Fruit growers mow the strips under and between their trees many times a season, on soft and sloping ground, and drivers are scarce. They need a tracked orchard mower robot that follows surveyed rows by itself and passes under low branches. Rows have no mains supply. Growers buy from dealers, who service machines with ordinary hand tools and expect spares for years.

It must carry two survey antennas, 152 mm across, each with a 5/8-11 UNC thread and a TNC socket beside it, for dual-antenna RTK guidance. It works in rain, dust, mud and wet grass.

The maker welds, machines, cuts, forms and coats metal in-house. Its suppliers cast, forge, mould plastics and rubber, cut gears, heat-treat, plate, wind springs and assemble circuit boards.

| Need | Target or limit |
|---|---|
| Yearly volume | 200 |
| Cutting width | 550 mm |
| Cutting height, set remotely | 25 mm or lower to 130 mm or higher |
| Speed on the level | at least 3 km/h |
| Slope, in any direction | 25° |
| Length, width, height | at most 1,400 x 1,100 x 900 mm |
| Mass | at most 280 kg |
| Mean ground pressure | at most 12 kPa |
| Clearance under the frame | at least 60 mm |
| Work at full power between stops | at least 1 h, then ready again in 10 min |
| Antenna spacing | at least 700 mm |
| Blades at rest after a stop signal | within 3 s |
| After touching a trunk at full speed, dry ground | stops within 120 mm, before a rigid part strikes |
| Emergency stop | ISO 13850, 0.6 to 1.7 m above ground |
| Air temperature | -10 to 50 °C |
| Factory cost | at most €11,000 |

---

## What the slope and the grass ask for

I design for 230 kg, or 2,256 N. On 25° the weight pulls back with 953 N. Rolling resistance, taken as 0.14 of the 2,045 N normal load, adds 286 N. The tracks must therefore push with about 1,240 N. The drawn pieces, leads and fuel come to about 260 kg, which makes this 1,400 N. The cutter shares its power source with everything else, and trunks, stumps and branches will be hit.

## Where the power comes from

| Option | At the brief's limits | Verdict |
|---|---|---|
| Batteries only | 4.4 kWh for an hour; a 10 min recharge needs 26 kW | No mains, and spare packs strain the cost |
| Engine and generator, electric cutter | All cutting power is converted twice | Larger generator and another motor |
| Engine turns cutter, alternator feeds tracks | Refuelled by can | Chosen |

A 4.4 kW vertical-shaft engine carries the cutter on its own crankshaft. This saves a spindle with its bearings, and serves the cost target. A belt drives a 28 V, 55 A alternator. Two 12 V, 20 Ah batteries start the engine and cover peaks.

## Tracks that spare the gearbox

Rubber tracks 150 mm wide bear on the ground over 875 mm, from idler to last roller: 2,256 / (2 x 0.150 x 0.875) = 8.6 kPa.

A sprocket at ground level would take every stone. I raise it behind the last roller, so the lugs below it are 73 mm off the ground. The track still wraps it by about 155°, or three teeth.

Each side has a 1 kW motor on a 30:1 worm gearbox. A sprocket on the gearbox alone would load its output 147.5 mm from the middle. A 6205 bearing in a turned housing therefore stands 39.5 mm from the sprocket.

| Axis | Needs | Has |
|---|---|---|
| Each track, 25° | 620 N x 0.092 m = 57 N m; 64 at 260 kg | 3.15 x 30 x 0.7 = 66 N m; 132 peak |
| Deck lift | about 850 N | 2,500 N |
| Crankshaft | alternator about 1,540 W / 0.6 / 314 rad/s = 8 N m; the cutter gets the rest | 13 N m; 14.5 peak |

Speed is 100 rpm x 8 teeth x 72 mm = 3.46 km/h. Spring-applied motor brakes hold the machine when current fails.

The idler slides in slots, pushed by a fork and an M12 screw. In reverse at peak torque both runs pull on it, 2 x 1,440 = 2.9 kN. A 12 mm plate behind the fork carries this out to its legs.

## Lifting the deck with its engine

A fixed engine would need a separate spindle and a belt that follows 130 mm of deck travel. I mount the engine on the deck and lift both.

Four bell cranks with 140 mm arms keep the deck level. A tie rod joins the two shafts, and one self-locking actuator pulls the front one. With about 60 kg hanging, the worst position is the lowest: 589 N x 129 / 89 = 850 N. Cutting heights from 20 to 150 mm use 99.6 of the actuator's 100 mm stroke.

## Blades that give way

Two swing blades hang between two 5 mm carriers, so they fold back from a stone. At 3,000 rpm a 0.27 kg blade, centred 0.2 m out, pulls with 5.3 kN. Its M12 bolt is in double shear: 5,300 / (2 x 84) = 32 MPa. Rubber flaps close the deck's ends.

A spring-applied flywheel brake, held off by a solenoid, works with engine drag: 0.07 kg m² x 314 / 9 N m = 2.4 s.

## Antennas above, bumper ahead

The cage is wide enough for the antennas, but branches push it about and would disturb the heading. A separate tower with short wings sets them 802 mm apart and houses the guidance electronics.

The bumper bar gives 110 mm. Its pivots lie under the middle of that stroke, so it moves nearly level. From 0.96 m/s the mower needs 7 mm to trip the switch, 24 mm while the brakes drop (25 ms) and 67 mm on the ground at a grip of 0.7. That makes 98 mm.

## Making 200 a year without moulds

Laser-cut and folded sheet needs no dedicated forming tools, which serves the cost target. Only the flaps have a cutting die.

| Pieces | Material | Process and what it asks |
|---|---|---|
| Side plates; lift arms, tie rod | S355, 4 and 8 mm | Laser; plates folded; bush seats reamed |
| Tub, tray, track beams, deck pan | S235, 3 and 4 mm | Laser, fold; relief at corners |
| Cage, outriggers, torque tubes | S235 tube | Saw; vents in closed tubes |
| Bumper | S355 tube and plate | Saw, laser, weld |
| Covers, tower | DC01, 1.5 and 2 mm | Laser, fold; tower walls rolled at their ends |
| Wheels, axles, drive shafts, hubs | C45 | Turned; bearing seats to close limits |
| Sprockets | C45 | Laser, hardened |
| Bearing housings, antenna posts | 6061-T6 | Turned, anodised |
| Blades | Wear steel 450 HB | Laser, cranked, ground |
| Lamp brackets | Stainless 304 | Laser, fold |
| Flaps | EPDM | Die cut |

I buy tracks, gearmotors, engine, alternator, actuator, tank, batteries, bearings, lamps and electronic units. Dealers can then replace them as units.

## Leads, heat and water

The main battery leads run through a steel duct to a rear box, which puts the motor controller beside the motors. Two fans blow filtered air through it. At about 200 m³/h, 1,100 W of heat warms the air by some 17 K. Engine leads and the fuel hose hang in loops long enough for the deck's travel. The stop button and both bumper switches form one normally closed chain.

## Building it and getting back in

1. Weld and coat frame, track beams, deck, cage and tower.
2. Fit lift shafts, actuator, gearmotors, tank and bumper.
3. Bolt on the track units.
4. Raise the finished deck from below and pin it.
5. Fit batteries, electrics and harness, then close the rear box.
6. Fit cage, covers and antennas, then the tracks with the idlers run back.

Once guard and fuel cap are off, nose and top cover draw off forwards with the cage in place. Windows in the track beams admit spanners to the tension nuts.

## Check against the brief

| Target | Verdict |
|---|---|
| 200 a year | The processes suit it; hours per machine to be worked out |
| 550 mm cut | Met: 2 x 275 mm |
| Cutting height | Met: 20 to 150 mm; to 140 mm once the lift is limited |
| 3 km/h | Met on dry ground: 3.46; perhaps **missed** on wet grass, where braking tests have to give the speed |
| 25° slope | Torque not shown, even climbing straight: 64 of 66 N m at 260 kg, on assumed resistance and efficiency; these must be measured, or stronger motors fitted; turning, stability, grip and engine lubrication to be tested |
| Size | Met: 1,254 x 1,000 x 802 mm; 1,344 mm long once the bumper is moved |
| 280 kg | Met as drawn, at about 260 kg; to be weighed |
| 12 kPa | Met: 8.6; 9.7 at 260 kg |
| 60 mm clearance | Met: 70 under the frame; the deck hangs lower when it cuts low |
| 1 h, ready in 10 min | About 1.4 h expected (3.0 l usable, 2.1 l/h); refuelled by can; to be tested |
| 700 mm spacing | Met: 802, on 5/8-11 posts with room for the TNC plugs |
| Blades stop in 3 s | 2.4 s worked; to be tested |
| Stop at a trunk | 98 mm worked between the side plates; **missed ahead of these and of the tracks** |
| Emergency stop | Height met until the tracks sink by more than 35 mm: the button's middle is 635 mm up, near the tower's top, since at 605 mm only 5 mm of sinking would be allowed; the depth of sinking on soft ground and the circuit to be tested, and its performance level worked out |
| -10 to 50 °C | To be tested, the rear box above all: its units must be rated for air at 67 °C |
| €11,000 | Not costed; served by the crankshaft-mounted cutter and folded sheet |
| Rain, dust, mud, wet grass | Seals and drains drawn; spray and dust tests open |
| Hand tools, spares for years | Standard screws; suppliers have yet to commit to spares |
| Following rows | Hardware drawn; software and field trials still missing |

Weak spots that I must change, test or settle with growers:

- The bumper leads the tracks by only 45 mm (30 mm with the idlers fully forward) and the side plates' noses by 52 mm, and each end stops 105 mm short of the track's outer edge. The bar must stand 90 mm further ahead of tracks and noses (30 + 90 = 120 mm) and reach the tracks' outer edges. Its pivots can then no longer lie under the middle of the stroke: they, the arms and the 7 mm that trip the switch have to be worked out anew. On wet grass the mower slides further than 98 mm. After each start the control software therefore holds it to a lower speed, until the grower selects dry ground on the handset; braking tests have to give that speed, perhaps below 3 km/h. The model that follows still lacks the new bumper, and I hold back its release for this and for the braking tests.
- On 25° at full speed the tracks draw over 2 kW, against the alternator's 1.54 kW. The mower slows down or uses its batteries; software must slow it before they run flat.
- At full output the alternator takes over half the engine's torque, which leaves less for tall grass. Travel must then slow, by an amount that trials have to give.
- The cut ends 225 mm inside the machine's edge. Growers must say if that will do, or the deck must reach further.
- With the deck fully raised, the engine's top stands 4 mm above the cage. The lift must end at 140 mm instead, which puts it 6 mm below.
- The antennas stand above the cage, open to branches. They need a deflector, which isn't drawn yet.
- If the deck jams, the actuator's 3,000 N peak bends the free lip of the frame rail. The lip needs a rib there, and then a test.

design.py (build123d, millimetres) builds the pieces and their assembly, and ends with product, the parts list, where each made piece names the folder of its shop programs. Its other words: bodies: what moves as one, the first standing still; joins: how the copies of a body hold; joints: a tree, each at 0 in the pose drawn; stops: copies that meet at the end of a range; loops: pins that close a linkage; couples: gears, screws, belts and cables; followers: pushed along until they touch; springs: their two ends; cables: drawn only; order: each copy with the way it comes from, and how far; show: about six seconds of the product at work; yearly: how many are made in a year; spec: the ratings, loads, sizes and flows of such a product; drives: what moves each axis; tolerances: datums, sizes and fits that matter, by piece. Part 1 of 5:

FILE: design.py
"""Tracked autonomous orchard mower: petrol-electric, 550 mm cut, dual-antenna RTK guidance.

x points to the machine's left, y rearwards from the cutter's axis, z up. The lamps are at the front.
"""
import math

from build123d import *


def sin(degrees):
    return math.sin(math.radians(degrees))


def cos(degrees):
    return math.cos(math.radians(degrees))


def tan(degrees):
    return math.tan(math.radians(degrees))


def polar(radius, degrees):
    return radius * cos(degrees), radius * sin(degrees)


def circle_of(radius, count, first=0):
    return [polar(radius, first + 360 * k / count) for k in range(count)]


def pair(x, y, about=0):
    return [(about + x, y), (about - x, y)]


def grid(dx, dy, x=0, y=0):
    return pair(dx, y + dy, x) + pair(dx, y - dy, x)


SIDES = (1, -1)  # left, right

# ---------------------------------------------------------------- Stock, holes and standard parts
SKIN, SHEET, PLATE, HEAVY, THICK, BLOCK, PAD = 1.5, 2, 3, 4, 5, 8, 12  # sheet and plate thicknesses
CLEAR = {3: 3.4, 4: 4.5, 5: 5.5, 6: 6.6, 8: 9, 10: 11, 12: 13.5}  # ISO 273 medium
PITCH = {3: 0.5, 4: 0.7, 5: 0.8, 6: 1, 8: 1.25, 10: 1.5, 12: 1.75}
HEX = {4: (7, 2.8, 3.2), 5: (8, 3.5, 4.7), 6: (10, 4, 5.2), 8: (13, 5.3, 6.8), 10: (16, 6.4, 8.4), 12: (18, 7.5, 10.8)}  # across flats, head, nut
THIN_NUT = {10: 5, 12: 6}  # ISO 4035
WELD_NUT, WELD_HOLE = {6: (11, 5), 10: (17, 8)}, {6: 8, 10: 12.5}  # DIN 929: across flats, height; the hole for its pilot
CLINCH_HOLE, STUD_D, STUD_LENGTH = 8.7, 5, 15  # self-clinching M6 nuts and M5 studs
GROMMET_HOLE, PUCK_HOLE, PANEL_HOLE, VENT_HOLE = 12, 12.5, 22.3, 5  # PANEL_HOLE: IEC 60947-5-1
PLUG_HOLE, LUG_HOLE = 22, 16  # a lead's plug or lug passes, and a split grommet closes the hole
DRAW_UP = 0.4  # play on each side of what goes between folded or welded cheeks; its bolts draw them in
PIN_D, PIN_THREAD, PIN_WASHER = 12, 10, 2  # ISO 7379 shoulder screws

# ---------------------------------------------------------------- Chassis
HALF = 325  # outer face of a side plate
INSIDE = HALF - HEAVY
FRONT_Y = -383
RAIL_Z, RAIL_W, RAIL_FROM = 327, 28, -348
TOP_Z = 470
BULKHEAD_Y = 395
DECKING_Z = TOP_Z - SKIN  # what the top cover lies on
REAR_Y, FLOOR_Z, BOX_TOP_Z, LEDGE = 700, 128, 464, 24  # the rear box
BOX_END_Y, SEAL_W, SEAL_T, SEAL_BAR_W = REAR_Y - 6, 8, 6, 10  # the foam seals are squeezed to 4
SILL_Z = 70  # ground clearance of the frame
SIDE_SILL = [(FRONT_Y, 100), (-345, SILL_Z), (-125, SILL_Z), (-85, 105), (300, 105), (340, SILL_Z), (470, SILL_Z),
             (520, 108), (BOX_END_Y, 108)]  # lower edge of a side plate
SIDE_WINDOWS = [[(-130, 175), (40, 175), (75, 280), (-130, 280)], [(85, 175), (255, 175), (255, 280), (120, 280)]]
WEB_Y, WEB_LOW_Z, WEB_FLANGE = -364.5, 215, 15.5  # front member
WEB_BACK_Y = WEB_Y + PLATE
REAR_MEMBER_EDGE = [(INSIDE, SILL_Z), (290, SILL_Z), (190, 100)]  # its lower edge, from each end
TRAY_HALF, TRAY_Z, TRAY_FRONT_Z, TRAY_REAR_Y, TRAY_LEDGE = 255, 278, 300, -220, 46  # battery tray
DUCT_X, DUCT_Z, DUCT_W, DUCT_H, DUCT_WALL = -215, 444, 40, 30, 2  # cable duct
DUCT_LENGTH = BULKHEAD_Y - TRAY_REAR_Y
DUCT_WAYS = {"plus": (-8, -4, 9), "minus": (3, 4, 9), "lamps": (11, -6, 5)}  # x, z and diameter of each lead in it
EARTH_LEAD_HOLE, STARTER_LEAD_HOLE = (208, 370), (-195, 405)  # in the tray's rear wall; in the bulkhead
BULKHEAD_LEADS = {"engine": (-60, 400), "blade brake": (-232, 395), "actuator": (-268, 420)}
BUMPER_LEAD_HOLE, BUMPER_LEAD_Z, BUMPER_LEAD_CLIPS = (430, 215), 155, (-280, -100, 80, 260)
AIR_SLOT, AIR_SLOT_PITCH, AIR_SLOT_COUNT, AIR_SLOT_Z = (8, 70), (18, 82), (16, 2), 228  # the rear box's air leaves here
FLOOR_DRAINS = pair(200, 670)

# ---------------------------------------------------------------- Tracks: rubber track 150 x 72 x 35
TRACK_X, TRACK_W = 425, 150
TRACK_LINKS, TRACK_PITCH, CARCASS, LUG_H, HORN_H = 35, 72, 14, 18, 18
TRACK_BAND, TRACK_WINDOW = 26, (15, 32)
TREAD_Z = LUG_H + CARCASS  # the wheels run at this height
IDLER_D, IDLER_Y = 136, -385
ROLLER_D, ROLLER_YS = 96, (-110, 90, 290, 490)
IDLER_Z, ROLLER_Z = TREAD_Z + IDLER_D / 2, TREAD_Z + ROLLER_D / 2
WHEELS = [(IDLER_Y, IDLER_Z)] + [(y, ROLLER_Z) for y in ROLLER_YS]
WHEEL_W, WAIST_D, WAIST_W, WHEEL_BORE = 84, 56, 52, 41
IDLER_HOLES, IDLER_HOLE_D = circle_of(48, 6), 22
WHEEL_BEARING = (20, 47, 14)  # 6204
BEARING_X, BEARING_FLOAT = WHEEL_W / 2 - WHEEL_BEARING[2], 0.2
SEAT_PRESS, JOURNAL_PRESS, RING_PLAY = 0.02, 0.01, 0.015  # the ring that turns is pressed (N7, k6); the one that stands slides (g6, H7)
SHIELD_D, SHIELD_HUB_D, SHIELD_BORE, SHIELD_LENGTH, SHIELD_DISC = 55, 28, 20.25, 7, (0.8, 2.4)
WHEEL_STACK = WHEEL_W + 2 * SHIELD_LENGTH  # the axle is shorter, so that its bolts clamp shields and inner rings
AXLE_LENGTH, AXLE_D, AXLE_THREAD_DEPTH = WHEEL_STACK - 0.4, 25, 22
BEAM_HALF = WHEEL_STACK / 2 + DRAW_UP + HEAVY
BEAM_Z, BEAM_LOW_Z, BEAM_WEB = 144, 52, (-288, 470)
TENSION_RANGE = (-15, 35)  # the idler's travel along y
FORK_Y, FORK_H, FORK_REACH, FORK_PLAY, TENSION_BLOCK_Y = -301, 50, 89, 0.2, -228
FORK_PLATE = (WHEEL_STACK - 2 * FORK_PLAY, FORK_H)  # the cheeks keep it from turning
SPANNER_WINDOW = (34, 54)  # beside the tension nuts: two 18 mm spanners swing 35 degrees in it
OUTRIGGER_YS, OUTRIGGER_Z = (-190, 403), 105
OUTRIGGER_FLANGE, OUTRIGGER_BOLTS = (110, 2 * (OUTRIGGER_Z - SILL_Z)), grid(38, 14, 0, -7)
OUTRIGGER_TUBE = (40, 50, 3)
OUTRIGGER_LENGTH = TRACK_X - BEAM_HALF - HALF - PAD
TORQUE_TUBE, TORQUE_TUBE_Z = (30, 30, 3, OUTRIGGER_YS[1] - OUTRIGGER_YS[0] - OUTRIGGER_TUBE[0]), 110

# ---------------------------------------------------------------- Track drives: 1 kW, 30:1, 100 rpm, 3.5 km/h
DRIVE_Y, DRIVE_Z = 600, 190  # behind the last roller, so that the track wraps it by 155 degrees
TEETH, SPROCKET_T, TOOTH_BASE, TOOTH_TIP = 8, 12, 28, 12
SPROCKET_R = TEETH * TRACK_PITCH / (2 * math.pi)
SPROCKET_BOLTS = circle_of(34, 4, 45)
GEAR_RATIO, GEAR_EFFICIENCY, MOTOR_NM, MOTOR_RPM = 30, 0.7, 3.15, 3000
WORM_OFFSET, GEARBOX_FACE, GEARBOX_TOP, HOLLOW_HALF = 50, 42.5, 74, 46  # size 50 worm gearbox
SPIGOT_D, GEARBOX_BOLTS, MOTOR_BOLTS = 70, circle_of(42.5, 4, 45), circle_of(45, 4, 45)
MOTOR_FLANGE_T, MOTOR_LENGTH, BRAKE_LENGTH = 10, 135, 42  # 80 frame
HOUSING_FLANGE_D, HOUSING_FLANGE_T, HOUSING_BOSS_D, HOUSING_BOSS = 138, 12, 102, 5
HOUSING_D, HOUSING_BORE, HOUSING_LENGTH, HOUSING_RECESS, HOUSING_SEAT = 66, 45, 70, 4, 18
HOUSING_BOLTS = circle_of(60, 4, 45)
GEARBOX_X = HALF - HOUSING_BOSS - GEARBOX_FACE
DRIVE_BEARING = (25, 52, 15)  # 6205
SHAFT_D, SHAFT_PLAY, PILOT_PLAY, COLLAR_D, END_THREAD_DEPTH = 25, 0.03, 0.04, 32, 24
SHAFT_IN, COLLAR_LENGTH, SHAFT_OUT = 90, 54.5, 56  # in the gearbox, between, under bearing and hub
COLLAR_X = GEARBOX_X + HOLLOW_HALF
KEY_W, KEY_H, KEYWAY_DEPTH, HUB_KEYWAY = 8, 7, 4, 15.8  # DIN 6885 A 8 x 7
KEY_LENGTH, KEY_PLACES = 32, (-SHAFT_IN / 2, COLLAR_LENGTH + 36)  # along the shaft from its collar
HUB_X = COLLAR_X + COLLAR_LENGTH + DRIVE_BEARING[2]
HUB_LENGTH, HUB_D, HUB_NOSE_D, HUB_NOSE, HUB_FLANGE_D, HUB_FLANGE_T = 43, 45, 33, 4, 88, 12
HUB_FACE = TRACK_X - SPROCKET_T / 2 - HUB_X
END_WASHER_D = 50

# ---------------------------------------------------------------- Deck lift: cut height 20 to 150, set at 75
CUT_HEIGHT, CUT_RANGE = 75, (20, 150)
LIFT_YS, LIFT_Z = (-190, 310), 295
ARM, LEVER, LEVER_LEAN, ARM_HUB_R, ARM_END_R = 140, 108, 15, 25, 15
LEVER_TIP = polar(LEVER, 90 + LEVER_LEAN)
ARM_X, LUG_X = 273, 282.5  # middle planes
ARM_FACE = ARM_X + BLOCK / 2
LIFT_TUBE = (40, 2.5, 2 * ARM_X - BLOCK)  # outside, wall, length
ROD_D, ROD_HALF, ROD_THREAD_DEPTH = 20, INSIDE - DRAW_UP, 28
SHAFT_BUSH, PIN_BUSH = (20.1, 23, 30, 1.5, 11.5), (12.1, 14, 20, 1, 9)  # bore, seat, flange, its thickness, length
BUSH_PRESS = 0.04
SPACER_TUBE = (25, 2, ROD_HALF - ARM_FACE - SHAFT_BUSH[3] - 0.6)  # outside, wall, length
LINK_SHOULDER, ACTUATOR_SHOULDER, TIE_W = 10, 20, 20
ACTUATOR_X, ACTUATOR_Y, ACTUATOR_Z = -ARM_FACE - ACTUATOR_SHOULDER / 2, 45, LIFT_Z + LEVER_TIP[1]
ACTUATOR_CLOSED = 202.5  # its limit switches end the travel here and 100 further out

# ---------------------------------------------------------------- Deck, engine and cutter
DECK_HALF, DECK_Z, DECK_FRONT_Y, LIP_Z = 307, 192, -352, 150
DECK_REAR_Y, SKIRT_Z = 335, 65  # the rear flap cannot be folded into the blades
FLAP_Z, STRIP_Z, STRIP_TOP_Z, FLAP_BOLT_Z = 60, 152, 190, 172
FLAP_BOLTS, FLAP_CORNER = [143 * k for k in range(-2, 3)], 3
BAFFLE_R, BAFFLE_ARC, BAFFLE_H = 288, 100, 121
ENGINE_Z = DECK_Z + HEAVY
BELT_ANGLE, BELT_CENTRES, BELT_Z = -19, 217, 173
ENGINE_BOLTS = circle_of(101.5, 3, BELT_ANGLE + 60)  # three M8 on a 203 circle
ALTERNATOR_AT, ALTERNATOR_EAR, BELT_SWING = polar(BELT_CENTRES, BELT_ANGLE), 80, 7
ALTERNATOR_BOLTS = [tuple(Vector(ALTERNATOR_AT) + Vector(polar(ALTERNATOR_EAR, BELT_ANGLE + 90 * s)))[:2] for s in SIDES]
CRANK_HOLE_D, ALTERNATOR_HOLE_D = 70, 90
PULLEY_DS, BELT_SECTION = (124, 64), (10, 8, 4.5)  # outside diameters; SPZ belt: top, height, bottom
CRANK_D, CRANK_KEY, CRANK_SHOULDER_Z, CRANK_END_Z, PULLEY_LENGTH = 25.4, 6.35, 186, 116, 26  # 1 inch keyed shaft
CRANK_KEY_Z, CRANK_KEY_LENGTH, CRANK_KEYWAY = 151, 60, 16
BELT_GUARD = (-75, 264, 70, 152)  # from, to and half width along the belt, underside
BELT_GUARD_TABS, BELT_GUARD_TAB_Y = (-35, 130), 86
CUT_D, BLADE_PIVOT, BLADE_W, BLADE_CRANK, BLADE_BEVEL = 550, 150, 60, 25.5, 25
BLADE_LENGTH = math.sqrt((CUT_D / 2) ** 2 - (BLADE_W / 2) ** 2) - BLADE_PIVOT
BLADE_KNEE, BLADE_EDGE_FROM, BLADE_BUSH_D, BLADE_BUSH_BORE = 42, 78, 22, 12.3
CARRIER_Z = CUT_HEIGHT + BLADE_CRANK - 0.5 - THICK
CARRIER_R, CARRIER_BOLTS = 58, circle_of(38, 4, 45)
CUTTER_FACE_Z = CARRIER_Z + 3 * THICK
CUTTER_HUB_D, CUTTER_FLANGE_D, CUTTER_FLANGE_T, CUTTER_PILOT_D, CUTTER_PILOT = 50, 98, 10, 40, 15.5  # the end washer bears on the pilot
CUTTER_HUB_LENGTH = CRANK_SHOULDER_Z - PULLEY_LENGTH - CUTTER_FACE_Z
TAILPIPE_AT, TAILPIPE_D, TAILPIPE_END_Z = (-145, 170), 22, 178  # it blows under the deck, into the blades' wind
DIPSTICK_R, DIPSTICK_ANGLE = 163, 155  # under a corner of the cover's opening
SOLENOID_AT, SOLENOID_D, SOLENOID_LENGTH, SOLENOID_STROKE = (0, -132, 73), 50, 70, 8  # its mouth, on the engine
SOLENOID_PAD_Y, SOLENOID_EAR = SOLENOID_AT[1] + SOLENOID_D / 2 + PLATE, 31
SOLENOID_SCREWS = [(-SOLENOID_LENGTH / 2, SOLENOID_AT[2] + s * SOLENOID_EAR) for s in SIDES]
BRAKE_PIVOT, BRAKE_PIN_D = (30, SOLENOID_PAD_Y, 66), 6  # the lever of the flywheel brake
FILLER_AT, FILLER_D, CAP_D, CAP_SKIRT_D, CAP_Z, CAP_H = (167, 195), 50, 74, 62, 463, 51
CAP_THREAD = 17  # the neck ends 10 over the cover, which lifts off it under the cage
TANK_AT, TANK_SIZE = (192, 251, 328), (118, 272, 132)
TANK_BOLTS = grid(38, 45, 0, -40)

# ---------------------------------------------------------------- Cage and bumper
HOOP_X, HOOP_TUBE, HOOP_WALL, BOX_TUBE = 377, 30, 2, (40, 80, 3)  # BOX_TUBE: the hoops' feet
HOOP_FRONT_Y, HOOP_KNEE_Z, HOOP_TOP_Z, HOOP_RISE = -340, 473, 529, 18
HOOP_BREAK_Y, HOOP_REAR_Y, HOOP_FALL = 275, 545, 14
FEET = [(HOOP_FRONT_Y + HOOP_TUBE / 2, 265), (HOOP_REAR_Y - HOOP_TUBE / 2, 370)]
FOOT_PLATE, FOOT_BOLTS, FOOT_LENGTH = (108, 90), grid(38, 29), 52
FOOT_X = HALF + PAD + DRAW_UP + THICK
HOOP_OUTLINE = [(HOOP_FRONT_Y, FEET[0][1] + BOX_TUBE[1] / 2), (HOOP_FRONT_Y, HOOP_KNEE_Z),
                (HOOP_FRONT_Y + (HOOP_TOP_Z - HOOP_KNEE_Z) / tan(HOOP_RISE), HOOP_TOP_Z), (HOOP_BREAK_Y, HOOP_TOP_Z),
                (HOOP_REAR_Y, HOOP_TOP_Z - (HOOP_REAR_Y - HOOP_BREAK_Y) * tan(HOOP_FALL)), (HOOP_REAR_Y, FEET[1][1] + BOX_TUBE[1] / 2)]
HOOP_MITRES = [0, (90 - HOOP_RISE) / 2, HOOP_RISE / 2, HOOP_FALL / 2, (90 - HOOP_FALL) / 2, 0]
CROSS_TUBE, CROSS_TUBES = (22, 2, 2 * HOOP_X - HOOP_TUBE), [(-212, 498), (250, 515)]
BUMPER_AT, BUMPER_TUBE, BUMPER_COLLAR, BUMPER_EYE_D = (-515, 233), (30, 2, 786), (35, 2.4, 16), 44
# The bar gives 110. From full speed the mower stops in 98: 7 to trip, 24 while the brakes drop, 67 on the ground.
BUMPER_PIVOT, BUMPER_SWING = (-460, 125), 54  # under the middle of that stroke, so that the bar moves nearly level
BUMPER_ANGLE = math.degrees(math.atan2(BUMPER_AT[1] - BUMPER_PIVOT[1], BUMPER_AT[0] - BUMPER_PIVOT[0]))
BUMPER_SPACER, BUMPER_ARM_W = (22, 12.2, 5.5), 28  # outside, bore, length
BUMPER_ARM_X = HALF + PIN_WASHER + BUMPER_SPACER[2] + 0.25 + HEAVY / 2
STOP_ARM, STOP_ANGLE = 60, 58
BUMPER_PINS = [BUMPER_PIVOT, tuple(Vector(BUMPER_PIVOT) + Vector(polar(STOP_ARM, STOP_ANGLE)))[:2]]
HORN = [(*BUMPER_PINS[0], 18), (FRONT_Y + 20, 110, 20), (FRONT_Y + 20, 195, 20), (*BUMPER_PINS[1], 16)]  # the side plate's nose
CAM_R, CAM_LIFT, CAM_RAMP, SWITCH_ANGLE = 75, 3, 6, 38  # the arm's rim forces the switch open, and holds it so
SWITCH_AT, SWITCH_SCREWS = tuple(Vector(BUMPER_PIVOT) + Vector(polar(CAM_R, SWITCH_ANGLE)))[:2], pair(10, -41)
SWITCH_W, SWITCH_LENGTH, SWITCH_TRAVEL = 30, 50, 5
SPRING_D, SPRING_WIRE, SPRING_FITTED, SPRING_FREE, SPRING_COILS = 14, 2, 165, 135, 56
SPRING_LUG, SPRING_LUG_R, SPRING_POST_D = (28, -31), 8, 10
SPRING_NECK_D, SPRING_NECK_W = 6, 3
SPRING_AT = (BUMPER_PIVOT[0] + SPRING_LUG[0] + SPRING_LUG_R, BUMPER_PIVOT[1] + SPRING_LUG[1])
SPRING_POST_AT = (SPRING_AT[0] + SPRING_FITTED + SPRING_POST_D / 2, SPRING_AT[1])

# ---------------------------------------------------------------- Covers
GUARD_Z, GUARD_LOW_Z, TONGUE_HALF, TONGUE_Z = RAIL_Z + SHEET, 215, 266, 188
GUARD_SLOT, GUARD_SLOT_XS, GUARD_SLOT_Z = (52, 8), (-87, 0, 87), 309
CHEVRON_XS, CHEVRON_Z, CHEVRON, CHEVRON_W = (188, 226, 264), 261, (21, 35), 6
GUARD_SCREWS, GUARD_EAR_SCREWS, GUARD_EAR_W, GUARD_EAR_Y = pair(288, GUARD_SLOT_Z), pair(309, -255), 27, -240
BOSS_D, BOSS_LENGTH = 16, WEB_Y - FRONT_Y
COVER_HALF, COVER_FRONT_Y, COVER_DROP = 330, -297, 20
NOSE_Y, NOSE_Z, NOSE_HALF, NOSE_SLOPE, NOSE_EAR, NOSE_NOTCH_R = WEB_Y - SKIN, 443, 289, 21, 9, 12
NOSE_LOW_Z, NOSE_REAR_Y, NOSE_SCREWS = 301, -272, pair(150, 310) + pair(250, 310)
NOSE_LID = Plane((0, NOSE_Y, NOSE_Z), (1, 0, 0), (0, -sin(NOSE_SLOPE), cos(NOSE_SLOPE)))
OPENING, OPENING_R = (350, 290), 100
COVER_NOSE_SCREWS = pair(100, -285) + pair(300, -285)
COVER_TRAY_SCREWS = pair(150, TRAY_REAR_Y + TRAY_LEDGE - 12)  # behind the cage's cross tube
COVER_REAR_SCREWS = pair(290, BULKHEAD_Y - 14) + [(0, BULKHEAD_Y - 14)]
LAMP_X, LAMP_LENGTH, LAMP_H, LAMP_UP_SLOPE, LAMP_STAND = 186, 186, 38, 42, 25
LAMP_FOOT, LAMP_FOOT_SCREW, LAMP_BRACKET_W = 24, 16, 20
LAMP_FEET = [spot for s in SIDES for spot in pair(LAMP_LENGTH / 2 + LAMP_FOOT_SCREW, LAMP_UP_SLOPE, s * LAMP_X)]
LAMP_LEAD_HOLES, LAMP_JUNCTION = pair(LAMP_X - 60, 36), (0, 36)
LID_PLAY = 0.5  # on each side, between the coated side plates and the flanges of lid and rear panel
LID_HALF = HALF + LID_PLAY + SHEET
LID_DROP, LID_SCREWS, PANEL_SCREWS = 30, [(420, 452), (670, 452)], [(682, 270), (682, 410)]
SIDE_SWITCH = (632, 360)  # isolator on the right, key on the left, in the lee of cage and tracks
FANS, FAN_SIZE, FAN_DEPTH, FAN_BORE, FAN_SCREWS = pair(205, 320), 120, 38, 116, grid(52.5, 52.5)  # 120 mm fans
LOUVRE_DEPTH, LOUVRE_SEAT = 12, 3

# ---------------------------------------------------------------- Antenna tower, from the middle of its foot
TOWER_R, TOWER_HALF, TOWER_H, WING_Z, WING_SLOPE, ANTENNA_X = 80, 327, 190, 105, 13, 401
TOWER_Y, WALL_H = BULKHEAD_Y + TOWER_R, TOWER_H - SKIN
RECESS_Z, RECESS_HALF, RECESS_TOP_HALF, RECESS_LEAN = 70, 194, 211, 16
RECESS_DEPTH, RECESS_CHEEK_Z = (WALL_H - RECESS_Z) * tan(RECESS_LEAN), RECESS_Z + SKIN / tan(RECESS_LEAN)
TOWER_FLANGE, TOWER_SCREW_XS, TOWER_SCREW_Y = 26, (-220, 0, 220), 63  # its foot is bedded on non-setting sealant
ANTENNA_D, ANTENNA_H, ANTENNA_THREAD, ANTENNA_PITCH = 152, 68, 15.875, 25.4 / 11  # 5/8-11 UNC survey mount
POST_D, POST_H, POST_STUD, POST_FOOT_STUD, FOOT_D, FOOT_BORE, FOOT_H = 18, 64, 16, 22, 90, 10.5, 10
RELIEF_DS, RELIEF_W, TOMMY_D, TOMMY_Z = (7.6, 12.6), 4, 5, 12
COAX_OFFSET, COAX_HOLES, PUCK_AT, WHIP_OUT = 21, pair(351, 25), (0, 45), 12
RACK_SIZE, RACK_Z, DAMPERS, RACK_HOLE_D = (600, 100), 15, grid(282, 38), 32  # equipment plate
RACK_UNITS = {"radio": (-245, 36, 50, 18), "modem": (-175, 70, 64, 26), "receiver": (-78, 100, 68, 40),
              "computer": (100, 140, 68, 48), "converter": (222, 64, 58, 30)}  # x, length, depth, height
TOWER_LEADS = {"handset": (-6, 6), "CAN": (6, 6), "supply": (-6, -6), "stop button": (6, -6)}  # where they pass the lid
STOP_BUTTON_AT = (260, 165)  # high on the tower's back, in reach from behind and from the left; the tracks may sink by 35

# ---------------------------------------------------------------- Electrics
BATTERY, BATTERY_POST = (181, 77, 167), (75, -18)
BATTERY_PAD, BATTERY_GAP = (30, 60, 8), 6  # the cases vary by 2; foam pads over, beside and behind them take that up
BATTERY_X, BATTERY_Y = BATTERY[0] / 2, TRAY_REAR_Y - PLATE - BATTERY_GAP - BATTERY[1] / 2
GUSSET_X = BATTERY[0] + BATTERY_GAP + PLATE / 2
BATTERY_Z = TRAY_Z + 2.5  # on a rubber mat of 3
TERMINAL_PAD = (60, 22, 2)  # under the nose, over the batteries' posts
STRAP_W, STRAP_FOOT, STRAP_TONGUE, STRAP_Z = 30, 24, 12, BATTERY_Z + BATTERY[2] + BATTERY_GAP
STRAP_SCREWS = pair(BATTERY_X, BATTERY_Y - BATTERY[1] / 2 - 15)
MAIN_FUSE_AT, MAIN_FUSE_EARS = (-223, -280), [(0, 42), (0, -42)]
CONTROLLER_AT, CONTROLLER_EARS = (0, 468), grid(103, 45)
CONTACTOR_AT, FUSE_BLOCK_AT, SMALL_UNIT_EARS = (165, 450), (-165, 465), [(0, 33), (0, -33)]
CONTROL_BOX_AT, CONTROL_BOX, CONTROL_BOX_EARS = (0, 610), (210, 150, 46), grid(116, 68)
FLOOR_STUDS = [(at[0] + x, at[1] + y) for at, spots in ((CONTROLLER_AT, CONTROLLER_EARS), (CONTACTOR_AT, SMALL_UNIT_EARS),
                (FUSE_BLOCK_AT, SMALL_UNIT_EARS), (CONTROL_BOX_AT, CONTROL_BOX_EARS)) for x, y in spots]
BOARD, BOARD_HOLES, BOARD_Z = (160, 130, 1.6), grid(75, 60), 10
# Series and ways of the sockets along each short edge: Micro-Fit 43045 and 43650, JST VH and XA. Only sockets that may be swapped are alike.
SOCKETS = [{"contactor": ("XA", 2), "left brake": ("43045", 4), "left bumper": ("43045", 2), "stop button": ("43650", 2), "supply": ("43650", 4),
            "CAN": ("43650", 3), "fans": ("VH", 2)},
           {"actuator": ("43045", 6), "right brake": ("43045", 4), "right bumper": ("43045", 2), "engine": ("43045", 8), "blade brake": ("XA", 4),
            "lamps": ("VH", 3), "handset": ("XA", 3)}]
SOCKET_PITCH = 16
BOARD_PLUGS = {name: (s, SOCKET_PITCH * (k - len(edge) // 2), *kind) for s, edge in zip(SIDES, SOCKETS) for k, (name, kind) in enumerate(edge.items())}
PLUG_DEPTH, PLUG_PEG, PLUG_PEG_D, PEG_SPREAD = 9, 4.32, 3, 2.35  # Micro-Fit 3.0 sockets: pins from the edge, pegs from the pins
PLUG_Z, BOX_LID_SCREWS, ENTRY = BOARD_Z + 6, grid(97, 67), (116, 20)  # ENTRY: the window that the plugs pass
ENTRY_BORE = 4.5  # the rubber seals on leads of 5 and 6


# ================================================================ Sketch and feature helpers
def beside(points, distance):
    """The corners of a polyline moved to its left."""
    corners = [Vector(p) for p in points]
    left = [Vector(0, 0, 1).cross(b - a).normalized() for a, b in zip(corners, corners[1:])]
    return [c + (u + v) * (distance / (1 + u.dot(v))) for c, u, v in zip(corners, [left[0], *left], [*left, left[-1]])]


def folded(points, thickness, radius=None):
    """Section of a folded sheet: the sharp corners of one face, with the metal on their left. Inside radius: one thickness."""
    radius = radius or thickness
    near, far = [Vector(p) for p in points], beside(points, thickness)
    section = Face(Wire.make_polygon(near + far[::-1]))
    for k in range(1, len(near) - 1):
        turns_left = (near[k] - near[k - 1]).cross(near[k + 1] - near[k]).Z > 0
        outer, inner = (near[k], far[k]) if turns_left else (far[k], near[k])
        for corner, r in ((outer, radius + thickness), (inner, radius)):
            section = section.fillet_2d(r, [section.vertices().sort_by_distance(corner)[0]])
    return section


def wrapped(circles, grow=0):
    """The area inside a band drawn round circles (x, y, r), which are listed anticlockwise."""
    rounds = [(Vector(x, y), r + grow) for x, y, r in circles]
    following = rounds[1:] + rounds[:1]
    normals = [math.degrees(math.atan2((b - a).Y, (b - a).X) - math.acos((r - q) / (b - a).length))
               for (a, r), (b, q) in zip(rounds, following)]
    edges = []
    for (a, r), (b, q), arrive, leave in zip(rounds, following, normals[-1:] + normals[:-1], normals):
        middle = arrive + (leave - arrive) % 360 / 2
        edges.append(Edge.make_three_point_arc(*(a + Vector(polar(r, angle)) for angle in (arrive, middle, leave))))
        edges.append(Edge.make_line(a + Vector(polar(r, leave)), b + Vector(polar(q, leave))))
    return Face(Wire(edges))


def outline(points, radius=0):
    """A closed outline, with all its corners rounded."""
    face = Face(Wire.make_polygon([Vector(p) for p in points]))
    face = face if face.normal_at().Z > 0 else -face
    return face.fillet_2d(radius, face.vertices()) if radius else face


def bowed_slot(radius, start, end, width):
    """A slot along an arc round the origin, between two angles."""
    middle, half = (start + end) / 2, width / 2
    sides = [[Vector(polar(radius + s * half, angle)) for angle in (start, middle, end)] for s in SIDES]
    tips = [Vector(polar(radius, angle)) + Vector(polar(half, angle + turn)) for angle, turn in ((start, -90), (end, 90))]
    ends = [[sides[0][k], tip, sides[1][k]] for k, tip in zip((0, -1), tips)]
    face = Face(Wire([Edge.make_three_point_arc(*arc) for arc in sides + ends]))
    return face if face.normal_at().Z > 0 else -face


def sector(radius, start, end):
    """A slice of a circle round the origin, between two angles."""
    rim = [Vector(polar(radius, angle)) for angle in (start, (start + end) / 2, end)]
    return Face(Wire([Edge.make_line((0, 0), rim[0]), Edge.make_three_point_arc(*rim), Edge.make_line(rim[2], (0, 0))]))


def along_x(section, start, end, mode=Mode.ADD):
    """Extrudes a section drawn in (y, z)."""
    extrude(Plane.YZ.offset(start) * section, end - start, dir=(1, 0, 0), mode=mode)


def along_y(section, start, end, mode=Mode.ADD):
    """Extrudes a section drawn in (x, z)."""
    extrude(Plane.XZ.offset(-start) * section, end - start, dir=(0, 1, 0), mode=mode)


def along_z(section, start, end, mode=Mode.ADD):
    """Extrudes a section drawn in (x, y)."""
    extrude(Plane.XY.offset(start) * section, end - start, dir=(0, 0, 1), mode=mode)


def spin(profile, mode=Mode.ADD):
    """Revolves an outline of (diameter, z) about z."""
    revolve(Plane.XZ * outline([(d / 2, z) for d, z in profile]), Axis.Z, mode=mode)


def block(x0, x1, y0, y1, z0, z1, radius=0, mode=Mode.ADD):
    along_z(outline([(x0, y0), (x1, y0), (x1, y1), (x0, y1)], radius), z0, z1, mode)


def rounds(d, start, end, spots=((0, 0),), plane=Plane.XY, mode=Mode.ADD):
    """Cylinders at spots of a plane, between two heights over it."""
    with Locations(plane.offset((start + end) / 2)), Locations(*spots):
        Cylinder(d / 2, abs(end - start), mode=mode)


def holes(d, start, end, spots=((0, 0),), plane=Plane.XY):
    rounds(d, start, end, spots, plane, Mode.SUBTRACT)


def blind(d, depth, face, way):
    """A drilled hole on the z axis, with the drill's point."""
    spin([(0, face), (d, face), (d, face + way * depth), (0, face + way * (depth + 0.3 * d))], Mode.SUBTRACT)


def rims(part, *places):
    """The circular edges at (diameter, z) round the z axis."""
    return [e for e in part.edges().filter_by(GeomType.CIRCLE) for d, z in places
            if abs(2 * e.radius - d) < 0.001 and (e.arc_center - Vector(0, 0, z)).length < 0.001]


def moved(spots, by, turn=0):
    return [tuple(Vector(spot).rotate(Axis.Z, turn) + Vector(by[:2]))[:2] for spot in spots]


def upright(y):
    """The cross plane at y, with coordinates (x, z); heights over it point forwards."""
    return Plane.XZ.offset(-y)


def disc(d, bore, thickness):
    with BuildPart() as part:
        rounds(d, 0, thickness)
        holes(bore, 0, thickness)
    return part.part


def round_tube(d, wall, length):
    return disc(d, d - 2 * wall, length)


def box_tube(w, h, wall, length):
    with BuildPart() as part:
        with BuildSketch():
            RectangleRounded(w, h, 1.5 * wall)
            RectangleRounded(w - 2 * wall, h - 2 * wall, 0.5 * wall, mode=Mode.SUBTRACT)
        extrude(amount=length)
    return part.part


def bolting_plate(size, thickness, spots, d, vented=True):
    with BuildPart() as part:
        with BuildSketch():
            RectangleRounded(*size, 6)
            with Locations(*spots):
                Circle(d / 2, mode=Mode.SUBTRACT)
            if vented:
                Circle(5, mode=Mode.SUBTRACT)
        extrude(amount=thickness)
    return part.part


# ================================================================ Chassis: one weldment
def side_plate():
    """The left one; x = 0 is its outer face."""
    fold_z = RAIL_Z - 2 * HEAVY
    with BuildPart() as plate:
        with BuildSketch() as blank:
            add(outline(SIDE_SILL + [(BOX_END_Y, BOX_TOP_Z), (BULKHEAD_Y, BOX_TOP_Z), (BULKHEAD_Y, fold_z), (FRONT_Y, fold_z)]))
            add(wrapped(HORN))
            with Locations((BULKHEAD_Y - 4, fold_z)):  # bend relief
                SlotOverall(20, 8, rotation=90, mode=Mode.SUBTRACT)
            for window in SIDE_WINDOWS:
                add(outline(window, 15), mode=Mode.SUBTRACT)
        along_x(blank.sketch, -HEAVY, 0)
        along_y(folded([(0, fold_z - 20), (0, RAIL_Z), (-RAIL_W, RAIL_Z)], HEAVY), RAIL_FROM, BULKHEAD_Y - 8)
        for d, spots in ((HOUSING_BOSS_D + 0.5, [(DRIVE_Y, DRIVE_Z)]),
                         (CLEAR[8], moved(HOUSING_BOLTS, (DRIVE_Y, DRIVE_Z))),
                         (CLEAR[10], [spot for y in OUTRIGGER_YS for spot in moved(OUTRIGGER_BOLTS, (y, OUTRIGGER_Z))]),
                         (CLEAR[12], [(y, LIFT_Z) for y in LIFT_YS]),  # their play sets the lift rods' spacing to the deck's
                         (PIN_THREAD + 0.2, BUMPER_PINS),
                         (PLUG_HOLE, [BUMPER_LEAD_HOLE]),
                         (PANEL_HOLE, [SIDE_SWITCH]),
                         (WELD_HOLE[6], LID_SCREWS + PANEL_SCREWS),
                         (CLEAR[6], [SPRING_POST_AT] + [(y, BUMPER_LEAD_Z) for y in BUMPER_LEAD_CLIPS]),
                         (4, moved(SWITCH_SCREWS, SWITCH_AT, SWITCH_ANGLE + 90))):
            holes(d, -HEAVY, 0, spots, Plane.YZ)
        holes(WELD_HOLE[6], RAIL_Z - HEAVY, RAIL_Z, [(GUARD_EAR_SCREWS[0][0] - HALF, GUARD_EAR_SCREWS[0][1])])
    return plate.part


def make_left_side_plate():
    return side_plate()


def make_right_side_plate():
    with BuildPart() as plate:
        add(mirror(side_plate(), Plane.YZ, mode=Mode.PRIVATE))
    return plate.part


def duct_mouth(grow=0):
    x, z = DUCT_W / 2 - 3 + grow, DUCT_H / 2 - 3 + grow
    return Pos(DUCT_X, DUCT_Z) * outline([(-x, -z), (x, -z), (x, z), (-x, z)], 4)


def make_rear_tub():
    """Bulkhead and floor of the rear box; the top cover lies on its ledge."""
    under = FLOOR_Z - PLATE
    with BuildPart() as tub:
        along_x(folded([(BULKHEAD_Y - LEDGE, DECKING_Z - PLATE), (BULKHEAD_Y, DECKING_Z - PLATE), (BULKHEAD_Y, under),
                        (BOX_END_Y, under), (BOX_END_Y, under + LEDGE)], PLATE), -INSIDE, INSIDE)
        along_y(duct_mouth(), BULKHEAD_Y, BULKHEAD_Y + PLATE, Mode.SUBTRACT)
        holes(PLUG_HOLE, -PLATE, 0, BULKHEAD_LEADS.values(), upright(BULKHEAD_Y))
        holes(LUG_HOLE, -PLATE, 0, [STARTER_LEAD_HOLE], upright(BULKHEAD_Y))
        with BuildSketch() as outlet:
            with Locations((0, AIR_SLOT_Z)), GridLocations(*AIR_SLOT_PITCH, *AIR_SLOT_COUNT):
                SlotOverall(AIR_SLOT[1], AIR_SLOT[0], rotation=90)
        along_y(outlet.sketch, BULKHEAD_Y, BULKHEAD_Y + PLATE, Mode.SUBTRACT)
        holes(8, under, FLOOR_Z, FLOOR_DRAINS)
        holes(WELD_HOLE[6], DECKING_Z - PLATE, DECKING_Z, COVER_REAR_SCREWS)
        holes(STUD_D, under, FLOOR_Z, FLOOR_STUDS)  # the studs are clinched flush, and the coat closes over their heads
    return tub.part


def make_front_member():
    with BuildPart() as member:
        along_x(folded([(WEB_Y + WEB_FLANGE, RAIL_Z), (WEB_Y, RAIL_Z), (WEB_Y, WEB_LOW_Z)], PLATE), -INSIDE, INSIDE)
        holes(WELD_HOLE[6], -PLATE, 0, NOSE_SCREWS, upright(WEB_Y))
    return member.part


def make_rear_member():
    """Under the floor, in line with the rear outriggers; y = 0 is its middle."""
    edge = [(INSIDE, FLOOR_Z - PLATE)] + REAR_MEMBER_EDGE
    with BuildPart() as member:
        along_y(outline(edge + [(-x, z) for x, z in edge[::-1]]), -HEAVY / 2, HEAVY / 2)
    return member.part


def make_seal_bar():
    """The lid's seal bears on it behind the bulkhead."""
    with BuildPart() as bar:
        block(-SEAL_BAR_W / 2, SEAL_BAR_W / 2, -PLATE / 2, PLATE / 2, 0, 2 * INSIDE)
    return bar.part


def make_battery_tray():
    under, wall = TRAY_Z - PLATE, TRAY_REAR_Y - PLATE
    with BuildPart() as tray:
        along_x(folded([(WEB_BACK_Y, TRAY_FRONT_Z), (WEB_BACK_Y, under), (TRAY_REAR_Y, under), (TRAY_REAR_Y, DECKING_Z - PLATE),
                        (TRAY_REAR_Y + TRAY_LEDGE, DECKING_Z - PLATE)], PLATE), -TRAY_HALF, TRAY_HALF)
        with BuildSketch() as slots:  # the battery straps hook into these
            with Locations(*pair(BATTERY_X, STRAP_Z + SHEET - 1.75)):
                Rectangle(STRAP_W + 2, 3.5)
        along_y(slots.sketch, wall, TRAY_REAR_Y, Mode.SUBTRACT)
        along_y(duct_mouth(), wall, TRAY_REAR_Y, Mode.SUBTRACT)
        holes(LUG_HOLE, 0, PLATE, [EARTH_LEAD_HOLE], upright(TRAY_REAR_Y))
        holes(WELD_HOLE[6], DECKING_Z - PLATE, DECKING_Z, COVER_TRAY_SCREWS)
        holes(WELD_HOLE[6], under, TRAY_Z, STRAP_SCREWS)
        holes(STUD_D, under, TRAY_Z, moved(MAIN_FUSE_EARS, MAIN_FUSE_AT))
        holes(8, under, TRAY_Z, pair(150, -340))  # drains
    return tray.part


def make_tray_gusset():
    front, rear, corner = WEB_BACK_Y + PLATE, TRAY_REAR_Y - PLATE, 5
    with BuildPart() as gusset:
        along_x(outline([(front, TRAY_Z + corner), (front + corner, TRAY_Z), (rear - corner, TRAY_Z), (rear, TRAY_Z + corner),
                         (rear, TRAY_Z + 110), (rear - 15, TRAY_Z + 110), (front, TRAY_FRONT_Z - 2)]), -PLATE / 2, PLATE / 2)
        holes(20, -PLATE, PLATE, [(LIFT_YS[0] - ARM, LIFT_Z)], Plane.YZ)  # the driver reaches the deck's pin through it
    return gusset.part


def make_cable_duct():
    return box_tube(DUCT_W, DUCT_H, DUCT_WALL, DUCT_LENGTH)


def make_tank_shelf():
    """From the middle of the tank's underside."""
    half, front, rear = TANK_SIZE[0] / 2 + 1 + PLATE, 8 - TANK_SIZE[1] / 2, BULKHEAD_Y - TANK_AT[1]
    with BuildPart() as shelf:
        along_y(folded([(-half, 70), (-half, -PLATE), (half, -PLATE), (half, 70)], PLATE), front, rear)
        along_x(outline([(front, 20), (rear - 40, 70), (front, 70)]), -half, half, Mode.SUBTRACT)
        holes(CLEAR[6], -PLATE, 0, TANK_BOLTS)
    return shelf.part


def make_actuator_bracket():
    """From its pin."""
    foot = RAIL_Z - ACTUATOR_Z
    with BuildPart() as bracket:
        along_x(wrapped([(0, 0, 15), (10, foot - 10, 15), (125, foot - 10, 15)]), -BLOCK / 2, BLOCK / 2)
        block(-BLOCK, BLOCK, -20, 150, foot - 30, foot, mode=Mode.SUBTRACT)
        block(-BLOCK, BLOCK, 110, 150, foot, 0, mode=Mode.SUBTRACT)
        holes(PIN_THREAD, -BLOCK, BLOCK, plane=Plane.YZ)
    return bracket.part


def make_cage_pad():
    return bolting_plate(FOOT_PLATE, PAD, FOOT_BOLTS, 8, vented=False)


def make_guard_boss():
    return disc(BOSS_D, 6, BOSS_LENGTH)


# ================================================================ Track units
def make_track_beam():
    """An inverted channel; the wheels' axles are bolted between its cheeks."""
    fold_z, (start, end) = BEAM_Z - 2 * HEAVY, BEAM_WEB
    with BuildPart() as beam:
        with BuildSketch() as cheek:
            add(outline([(IDLER_Y + TENSION_RANGE[0] - 20, IDLER_Z - 30), (IDLER_Y + 70, BEAM_LOW_Z), (ROLLER_YS[-1] + 25, BEAM_LOW_Z),
                         (ROLLER_YS[-1] + 25, fold_z), (IDLER_Y + TENSION_RANGE[0] - 20, fold_z)], 16))
            with Locations(*WHEELS[1:]):
                Circle(CLEAR[10] / 2, mode=Mode.SUBTRACT)
            with Locations((IDLER_Y + sum(TENSION_RANGE) / 2, IDLER_Z)):
                SlotOverall(TENSION_RANGE[1] - TENSION_RANGE[0] + 10, CLEAR[10], mode=Mode.SUBTRACT)
            with Locations(*[((a + b) / 2, ROLLER_Z + 8) for a, b in zip(ROLLER_YS[:2], ROLLER_YS[1:3])]):  # mud escapes here
                SlotOverall(130, 34, mode=Mode.SUBTRACT)
            with Locations((TENSION_BLOCK_Y - 1 - SPANNER_WINDOW[0] / 2, IDLER_Z)):
                RectangleRounded(*SPANNER_WINDOW, HEAVY, mode=Mode.SUBTRACT)
        along_x(cheek.sketch, BEAM_HALF - HEAVY, BEAM_HALF)
        along_x(cheek.sketch, -BEAM_HALF, HEAVY - BEAM_HALF)
        along_y(folded([(BEAM_HALF, fold_z - 10), (BEAM_HALF, BEAM_Z), (-BEAM_HALF, BEAM_Z), (-BEAM_HALF, fold_z - 10)], HEAVY), start, end)
    return beam.part


def make_tension_block():
    """From the tension screw's axis."""
    half, top = BEAM_HALF - HEAVY - 0.2, BEAM_Z - HEAVY - IDLER_Z
    with BuildPart() as plate:
        along_z(outline([(-half, -26), (half, -26), (half, top - 6), (half - 6, top), (6 - half, top), (-half, top - 6)]), 0, BLOCK)
        holes(12.4, 0, BLOCK)
    return plate.part


def make_tension_fork():
    """From the rear face of its back; the open slots push on the dirt shields' hubs."""
    half = WHEEL_STACK / 2 - FORK_PLAY
    with BuildPart() as fork:
        along_z(folded([(half, -FORK_REACH), (half, 0), (-half, 0), (-half, -FORK_REACH)], HEAVY), -FORK_H / 2, FORK_H / 2)
        with BuildSketch() as mouth:
            with Locations((IDLER_Y - FORK_Y - 20 - 0.2, 0)):
                SlotCenterToCenter(40, SHIELD_HUB_D + 0.4)
        along_x(mouth.sketch, -half, half, Mode.SUBTRACT)
        holes(12.4, 0, HEAVY, plane=upright(0))
    return fork.part


def make_fork_plate():
    """It backs the fork, and carries the tension screw's thrust out to the two legs."""
    return bolting_plate(FORK_PLATE, PAD, [(0, 0)], CLEAR[12], vented=False)


def make_outrigger():
    return box_tube(*OUTRIGGER_TUBE, OUTRIGGER_LENGTH)


def make_outrigger_flange():
    return bolting_plate(OUTRIGGER_FLANGE, PAD, OUTRIGGER_BOLTS, 10)


def make_torque_tube():
    """It carries the track's overhung load from the front outrigger to the rear one, which the rear member backs."""
    with BuildPart() as tube:
        add(box_tube(*TORQUE_TUBE))
        holes(VENT_HOLE, 0, TORQUE_TUBE[1], [(0, TORQUE_TUBE[3] / 2)], upright(0))  # vents and drains it
    return tube.part


def spool(d):
    """A wheel whose two treads straddle the track's guide horns."""
    half, seat, bearing_d = WHEEL_W / 2, BEARING_X - BEARING_FLOAT, WHEEL_BEARING[1] - SEAT_PRESS
    profile = [(WHEEL_BORE, seat), (bearing_d, seat), (bearing_d, half), (d, half), (d, WAIST_W / 2), (WAIST_D, WAIST_W / 2)]
    with BuildPart() as wheel:
        spin(profile + [(dia, -z) for dia, z in profile[::-1]])
        chamfer(rims(wheel, (d, half), (d, -half)), 2)
        chamfer(rims(wheel, (bearing_d, half), (bearing_d, -half)), 0.8)
    return wheel.part


def make_road_roller():
    return spool(ROLLER_D)


def make_idler():
    with BuildPart() as idler:
        add(spool(IDLER_D))
        holes(IDLER_HOLE_D, -WHEEL_W, WHEEL_W, IDLER_HOLES)
    return idler.part


def make_wheel_axle():
    half, seat_d = AXLE_LENGTH / 2, WHEEL_BEARING[0] - RING_PLAY
    with BuildPart() as axle:
        rounds(seat_d, -half, half)
        rounds(AXLE_D, -BEARING_X, BEARING_X)
        chamfer(rims(axle, (seat_d, half), (seat_d, -half)), 0.8)
        for way in SIDES:
            blind(10, AXLE_THREAD_DEPTH, way * half, -way)
    return axle.part


def make_dirt_shield():
    with BuildPart() as shield:
        rounds(SHIELD_HUB_D, 0, SHIELD_LENGTH)
        rounds(SHIELD_D, *SHIELD_DISC)
        holes(SHIELD_BORE, 0, SHIELD_LENGTH)
    return shield.part


# ================================================================ Track drives
def make_bearing_housing():
    """z = 0 lies on the side plate; the boss passes through it and pilots the gearbox."""
    back, seat, bearing_d = -HOUSING_BOSS, HOUSING_LENGTH - HOUSING_SEAT, DRIVE_BEARING[1] + RING_PLAY
    with BuildPart() as housing:
        spin([(SPIGOT_D + PILOT_PLAY, back), (HOUSING_BOSS_D, back), (HOUSING_BOSS_D, 0), (HOUSING_FLANGE_D, 0), (HOUSING_FLANGE_D, HOUSING_FLANGE_T),
              (HOUSING_D, HOUSING_FLANGE_T), (HOUSING_D, HOUSING_LENGTH), (bearing_d, HOUSING_LENGTH), (bearing_d, seat),
              (HOUSING_BORE, seat), (HOUSING_BORE, back + HOUSING_RECESS), (SPIGOT_D + PILOT_PLAY, back + HOUSING_RECESS)])
        chamfer(rims(housing, (SPIGOT_D + PILOT_PLAY, back), (HOUSING_BOSS_D, back), (bearing_d, HOUSING_LENGTH), (HOUSING_D, HOUSING_LENGTH),
                     (HOUSING_FLANGE_D, HOUSING_FLANGE_T)), 0.8)
        fillet(rims(housing, (HOUSING_D, HOUSING_FLANGE_T)), 2)
        holes(CLEAR[8], back, HOUSING_FLANGE_T, GEARBOX_BOLTS)
        holes(8, 0, HOUSING_FLANGE_T, HOUSING_BOLTS)
    return housing.part


def keyseat(length, width, z, floor, mode=Mode.SUBTRACT, height=20):
    """A round-ended seat along z, open towards +x."""
    slot = wrapped([(0, z - (length - width) / 2, width / 2), (0, z + (length - width) / 2, width / 2)])
    along_x(slot, floor, floor + height, mode)

def make_drive_shaft():
    """z = 0 is the collar's face on the gearbox."""
    end, slip_d, seat_d = COLLAR_LENGTH + SHAFT_OUT, SHAFT_D - SHAFT_PLAY, SHAFT_D + JOURNAL_PRESS
    seat_end = COLLAR_LENGTH + DRIVE_BEARING[2]
    with BuildPart() as shaft:
        spin([(0, -SHAFT_IN), (slip_d, -SHAFT_IN), (slip_d, 0), (COLLAR_D, 0), (COLLAR_D, COLLAR_LENGTH), (seat_d, COLLAR_LENGTH),
              (seat_d, seat_end - 2), (slip_d, seat_end), (slip_d, end), (0, end)])
        chamfer(rims(shaft, (slip_d, -SHAFT_IN), (slip_d, end)), 1)
        fillet(rims(shaft, (slip_d, 0), (seat_d, COLLAR_LENGTH)), 0.5)
        blind(10, END_THREAD_DEPTH, -SHAFT_IN, 1)
        blind(10, END_THREAD_DEPTH, end, -1)
        for z in KEY_PLACES:
            keyseat(KEY_LENGTH, KEY_W, z, SHAFT_D / 2 - KEYWAY_DEPTH)
    return shaft.part


def make_sprocket_hub():
    """z = 0 bears on the bearing's inner ring."""
    with BuildPart() as hub:
        rounds(HUB_NOSE_D, 0, HUB_NOSE)
        rounds(HUB_D, HUB_NOSE, HUB_LENGTH)
        rounds(HUB_FLANGE_D, HUB_FACE - HUB_FLANGE_T, HUB_FACE)
        holes(SHAFT_D, 0, HUB_LENGTH)
        chamfer(rims(hub, (SHAFT_D, 0), (SHAFT_D, HUB_LENGTH), (HUB_D, HUB_LENGTH)), 0.8)
        block(0, HUB_KEYWAY, -KEY_W / 2, KEY_W / 2, 0, HUB_LENGTH, mode=Mode.SUBTRACT)
        holes(8, 0, HUB_LENGTH, SPROCKET_BOLTS)
    return hub.part


def make_sprocket():
    """The track's steel cores lie on the rim, and the teeth stand in its windows."""
    rim, tip = SPROCKET_R - CARCASS / 2, SPROCKET_R + CARCASS / 2 - 1.5
    with BuildPart() as sprocket:
        with BuildSketch() as blank:
            Circle(rim)
            with PolarLocations(0, TEETH):
                add(outline([(rim - 4, -TOOTH_BASE / 2 - 1), (tip, -TOOTH_TIP / 2), (tip, TOOTH_TIP / 2), (rim - 4, TOOTH_BASE / 2 + 1)]))
            fillet(blank.vertices(), 3)
            Circle(HUB_D / 2 + 0.15, mode=Mode.SUBTRACT)
            with Locations(*SPROCKET_BOLTS):
                Circle(CLEAR[8] / 2, mode=Mode.SUBTRACT)
            with PolarLocations(60, TEETH):
                Circle(12, mode=Mode.SUBTRACT)
        extrude(amount=SPROCKET_T)
    return sprocket.part


def make_end_washer():
    return disc(END_WASHER_D, CLEAR[10], BLOCK)


# ================================================================ Deck lift
def make_lift_arm():
    """A bell crank, from its shaft: the arm carries the deck, the lever takes tie rod or actuator."""
    with BuildPart() as arm:
        with BuildSketch() as blank:
            for tip in ((-ARM, 0), LEVER_TIP):
                add(wrapped([(0, 0, ARM_HUB_R), (*tip, ARM_END_R)]))
            fillet(blank.vertices().sort_by_distance(polar(40, 135 + LEVER_LEAN / 2))[0], 15)
        along_x(blank.sketch, -BLOCK / 2, BLOCK / 2)
        for d, spot in ((SHAFT_BUSH[1], (0, 0)), (PIN_BUSH[1], (-ARM, 0)), (PIN_THREAD, LEVER_TIP)):
            holes(d, -BLOCK, BLOCK, [spot], Plane.YZ)
    return arm.part


def make_lift_tube():
    return round_tube(*LIFT_TUBE)


def make_lift_rod():
    with BuildPart() as rod:
        rounds(ROD_D, -ROD_HALF, ROD_HALF)
        chamfer(rod.edges().filter_by(GeomType.CIRCLE), 0.8)
        for way in SIDES:
            blind(12, ROD_THREAD_DEPTH, way * ROD_HALF, -way)
    return rod.part


def make_lift_spacer():
    return round_tube(*SPACER_TUBE)


def make_tie_rod():
    span = LIFT_YS[1] - LIFT_YS[0]
    with BuildPart() as rod:
        with BuildSketch() as blank:
            with Locations((span / 2, 0)):
                Rectangle(span, TIE_W)
            with Locations((0, 0), (span, 0)):
                Circle(ARM_END_R)
                Circle(PIN_BUSH[1] / 2, mode=Mode.SUBTRACT)
        along_x(blank.sketch, -BLOCK / 2, BLOCK / 2)
    return rod.part


# ================================================================ Deck and cutter
BELT_GUARD_SCREWS = moved([(x, s * BELT_GUARD_TAB_Y) for x in BELT_GUARD_TABS for s in SIDES], (0, 0), BELT_ANGLE)
BELT_SLOT = (BELT_ANGLE - 90 - BELT_SWING, BELT_ANGLE - 90 + BELT_SWING)


def drive_holes(start, end):
    """What deck pan and engine plate share: the alternator swings about one ear, and the other runs in a slot."""
    holes(CRANK_HOLE_D, start, end)
    holes(ALTERNATOR_HOLE_D, start, end, [ALTERNATOR_AT])
    holes(CLEAR[8], start, end, ENGINE_BOLTS + ALTERNATOR_BOLTS[:1])
    along_z(Pos(ALTERNATOR_BOLTS[0]) * bowed_slot(2 * ALTERNATOR_EAR, *BELT_SLOT, CLEAR[8]), start, end, Mode.SUBTRACT)


def make_deck_pan():
    """From the cutter's axis, on its top face."""
    lip, skirt, corner = LIP_Z - DECK_Z, SKIRT_Z - DECK_Z, 2 * PLATE + 2
    with BuildPart() as pan:
        along_y(folded([(DECK_HALF, skirt), (DECK_HALF, 0), (-DECK_HALF, 0), (-DECK_HALF, skirt)], PLATE), DECK_FRONT_Y + corner, DECK_REAR_Y - corner)
        along_x(folded([(DECK_REAR_Y, lip), (DECK_REAR_Y, 0), (DECK_FRONT_Y, 0), (DECK_FRONT_Y, lip)], PLATE), corner - DECK_HALF, DECK_HALF - corner)
        drive_holes(-PLATE, 0)
        holes(CLEAR[6], -PLATE, 0, BELT_GUARD_SCREWS)
        holes(TAILPIPE_D + 4, -PLATE, 0, [TAILPIPE_AT])
        holes(CLEAR[6], DECK_FRONT_Y - 50, DECK_REAR_Y + 100, [(x, FLAP_BOLT_Z - DECK_Z) for x in FLAP_BOLTS], upright(0))
    return pan.part
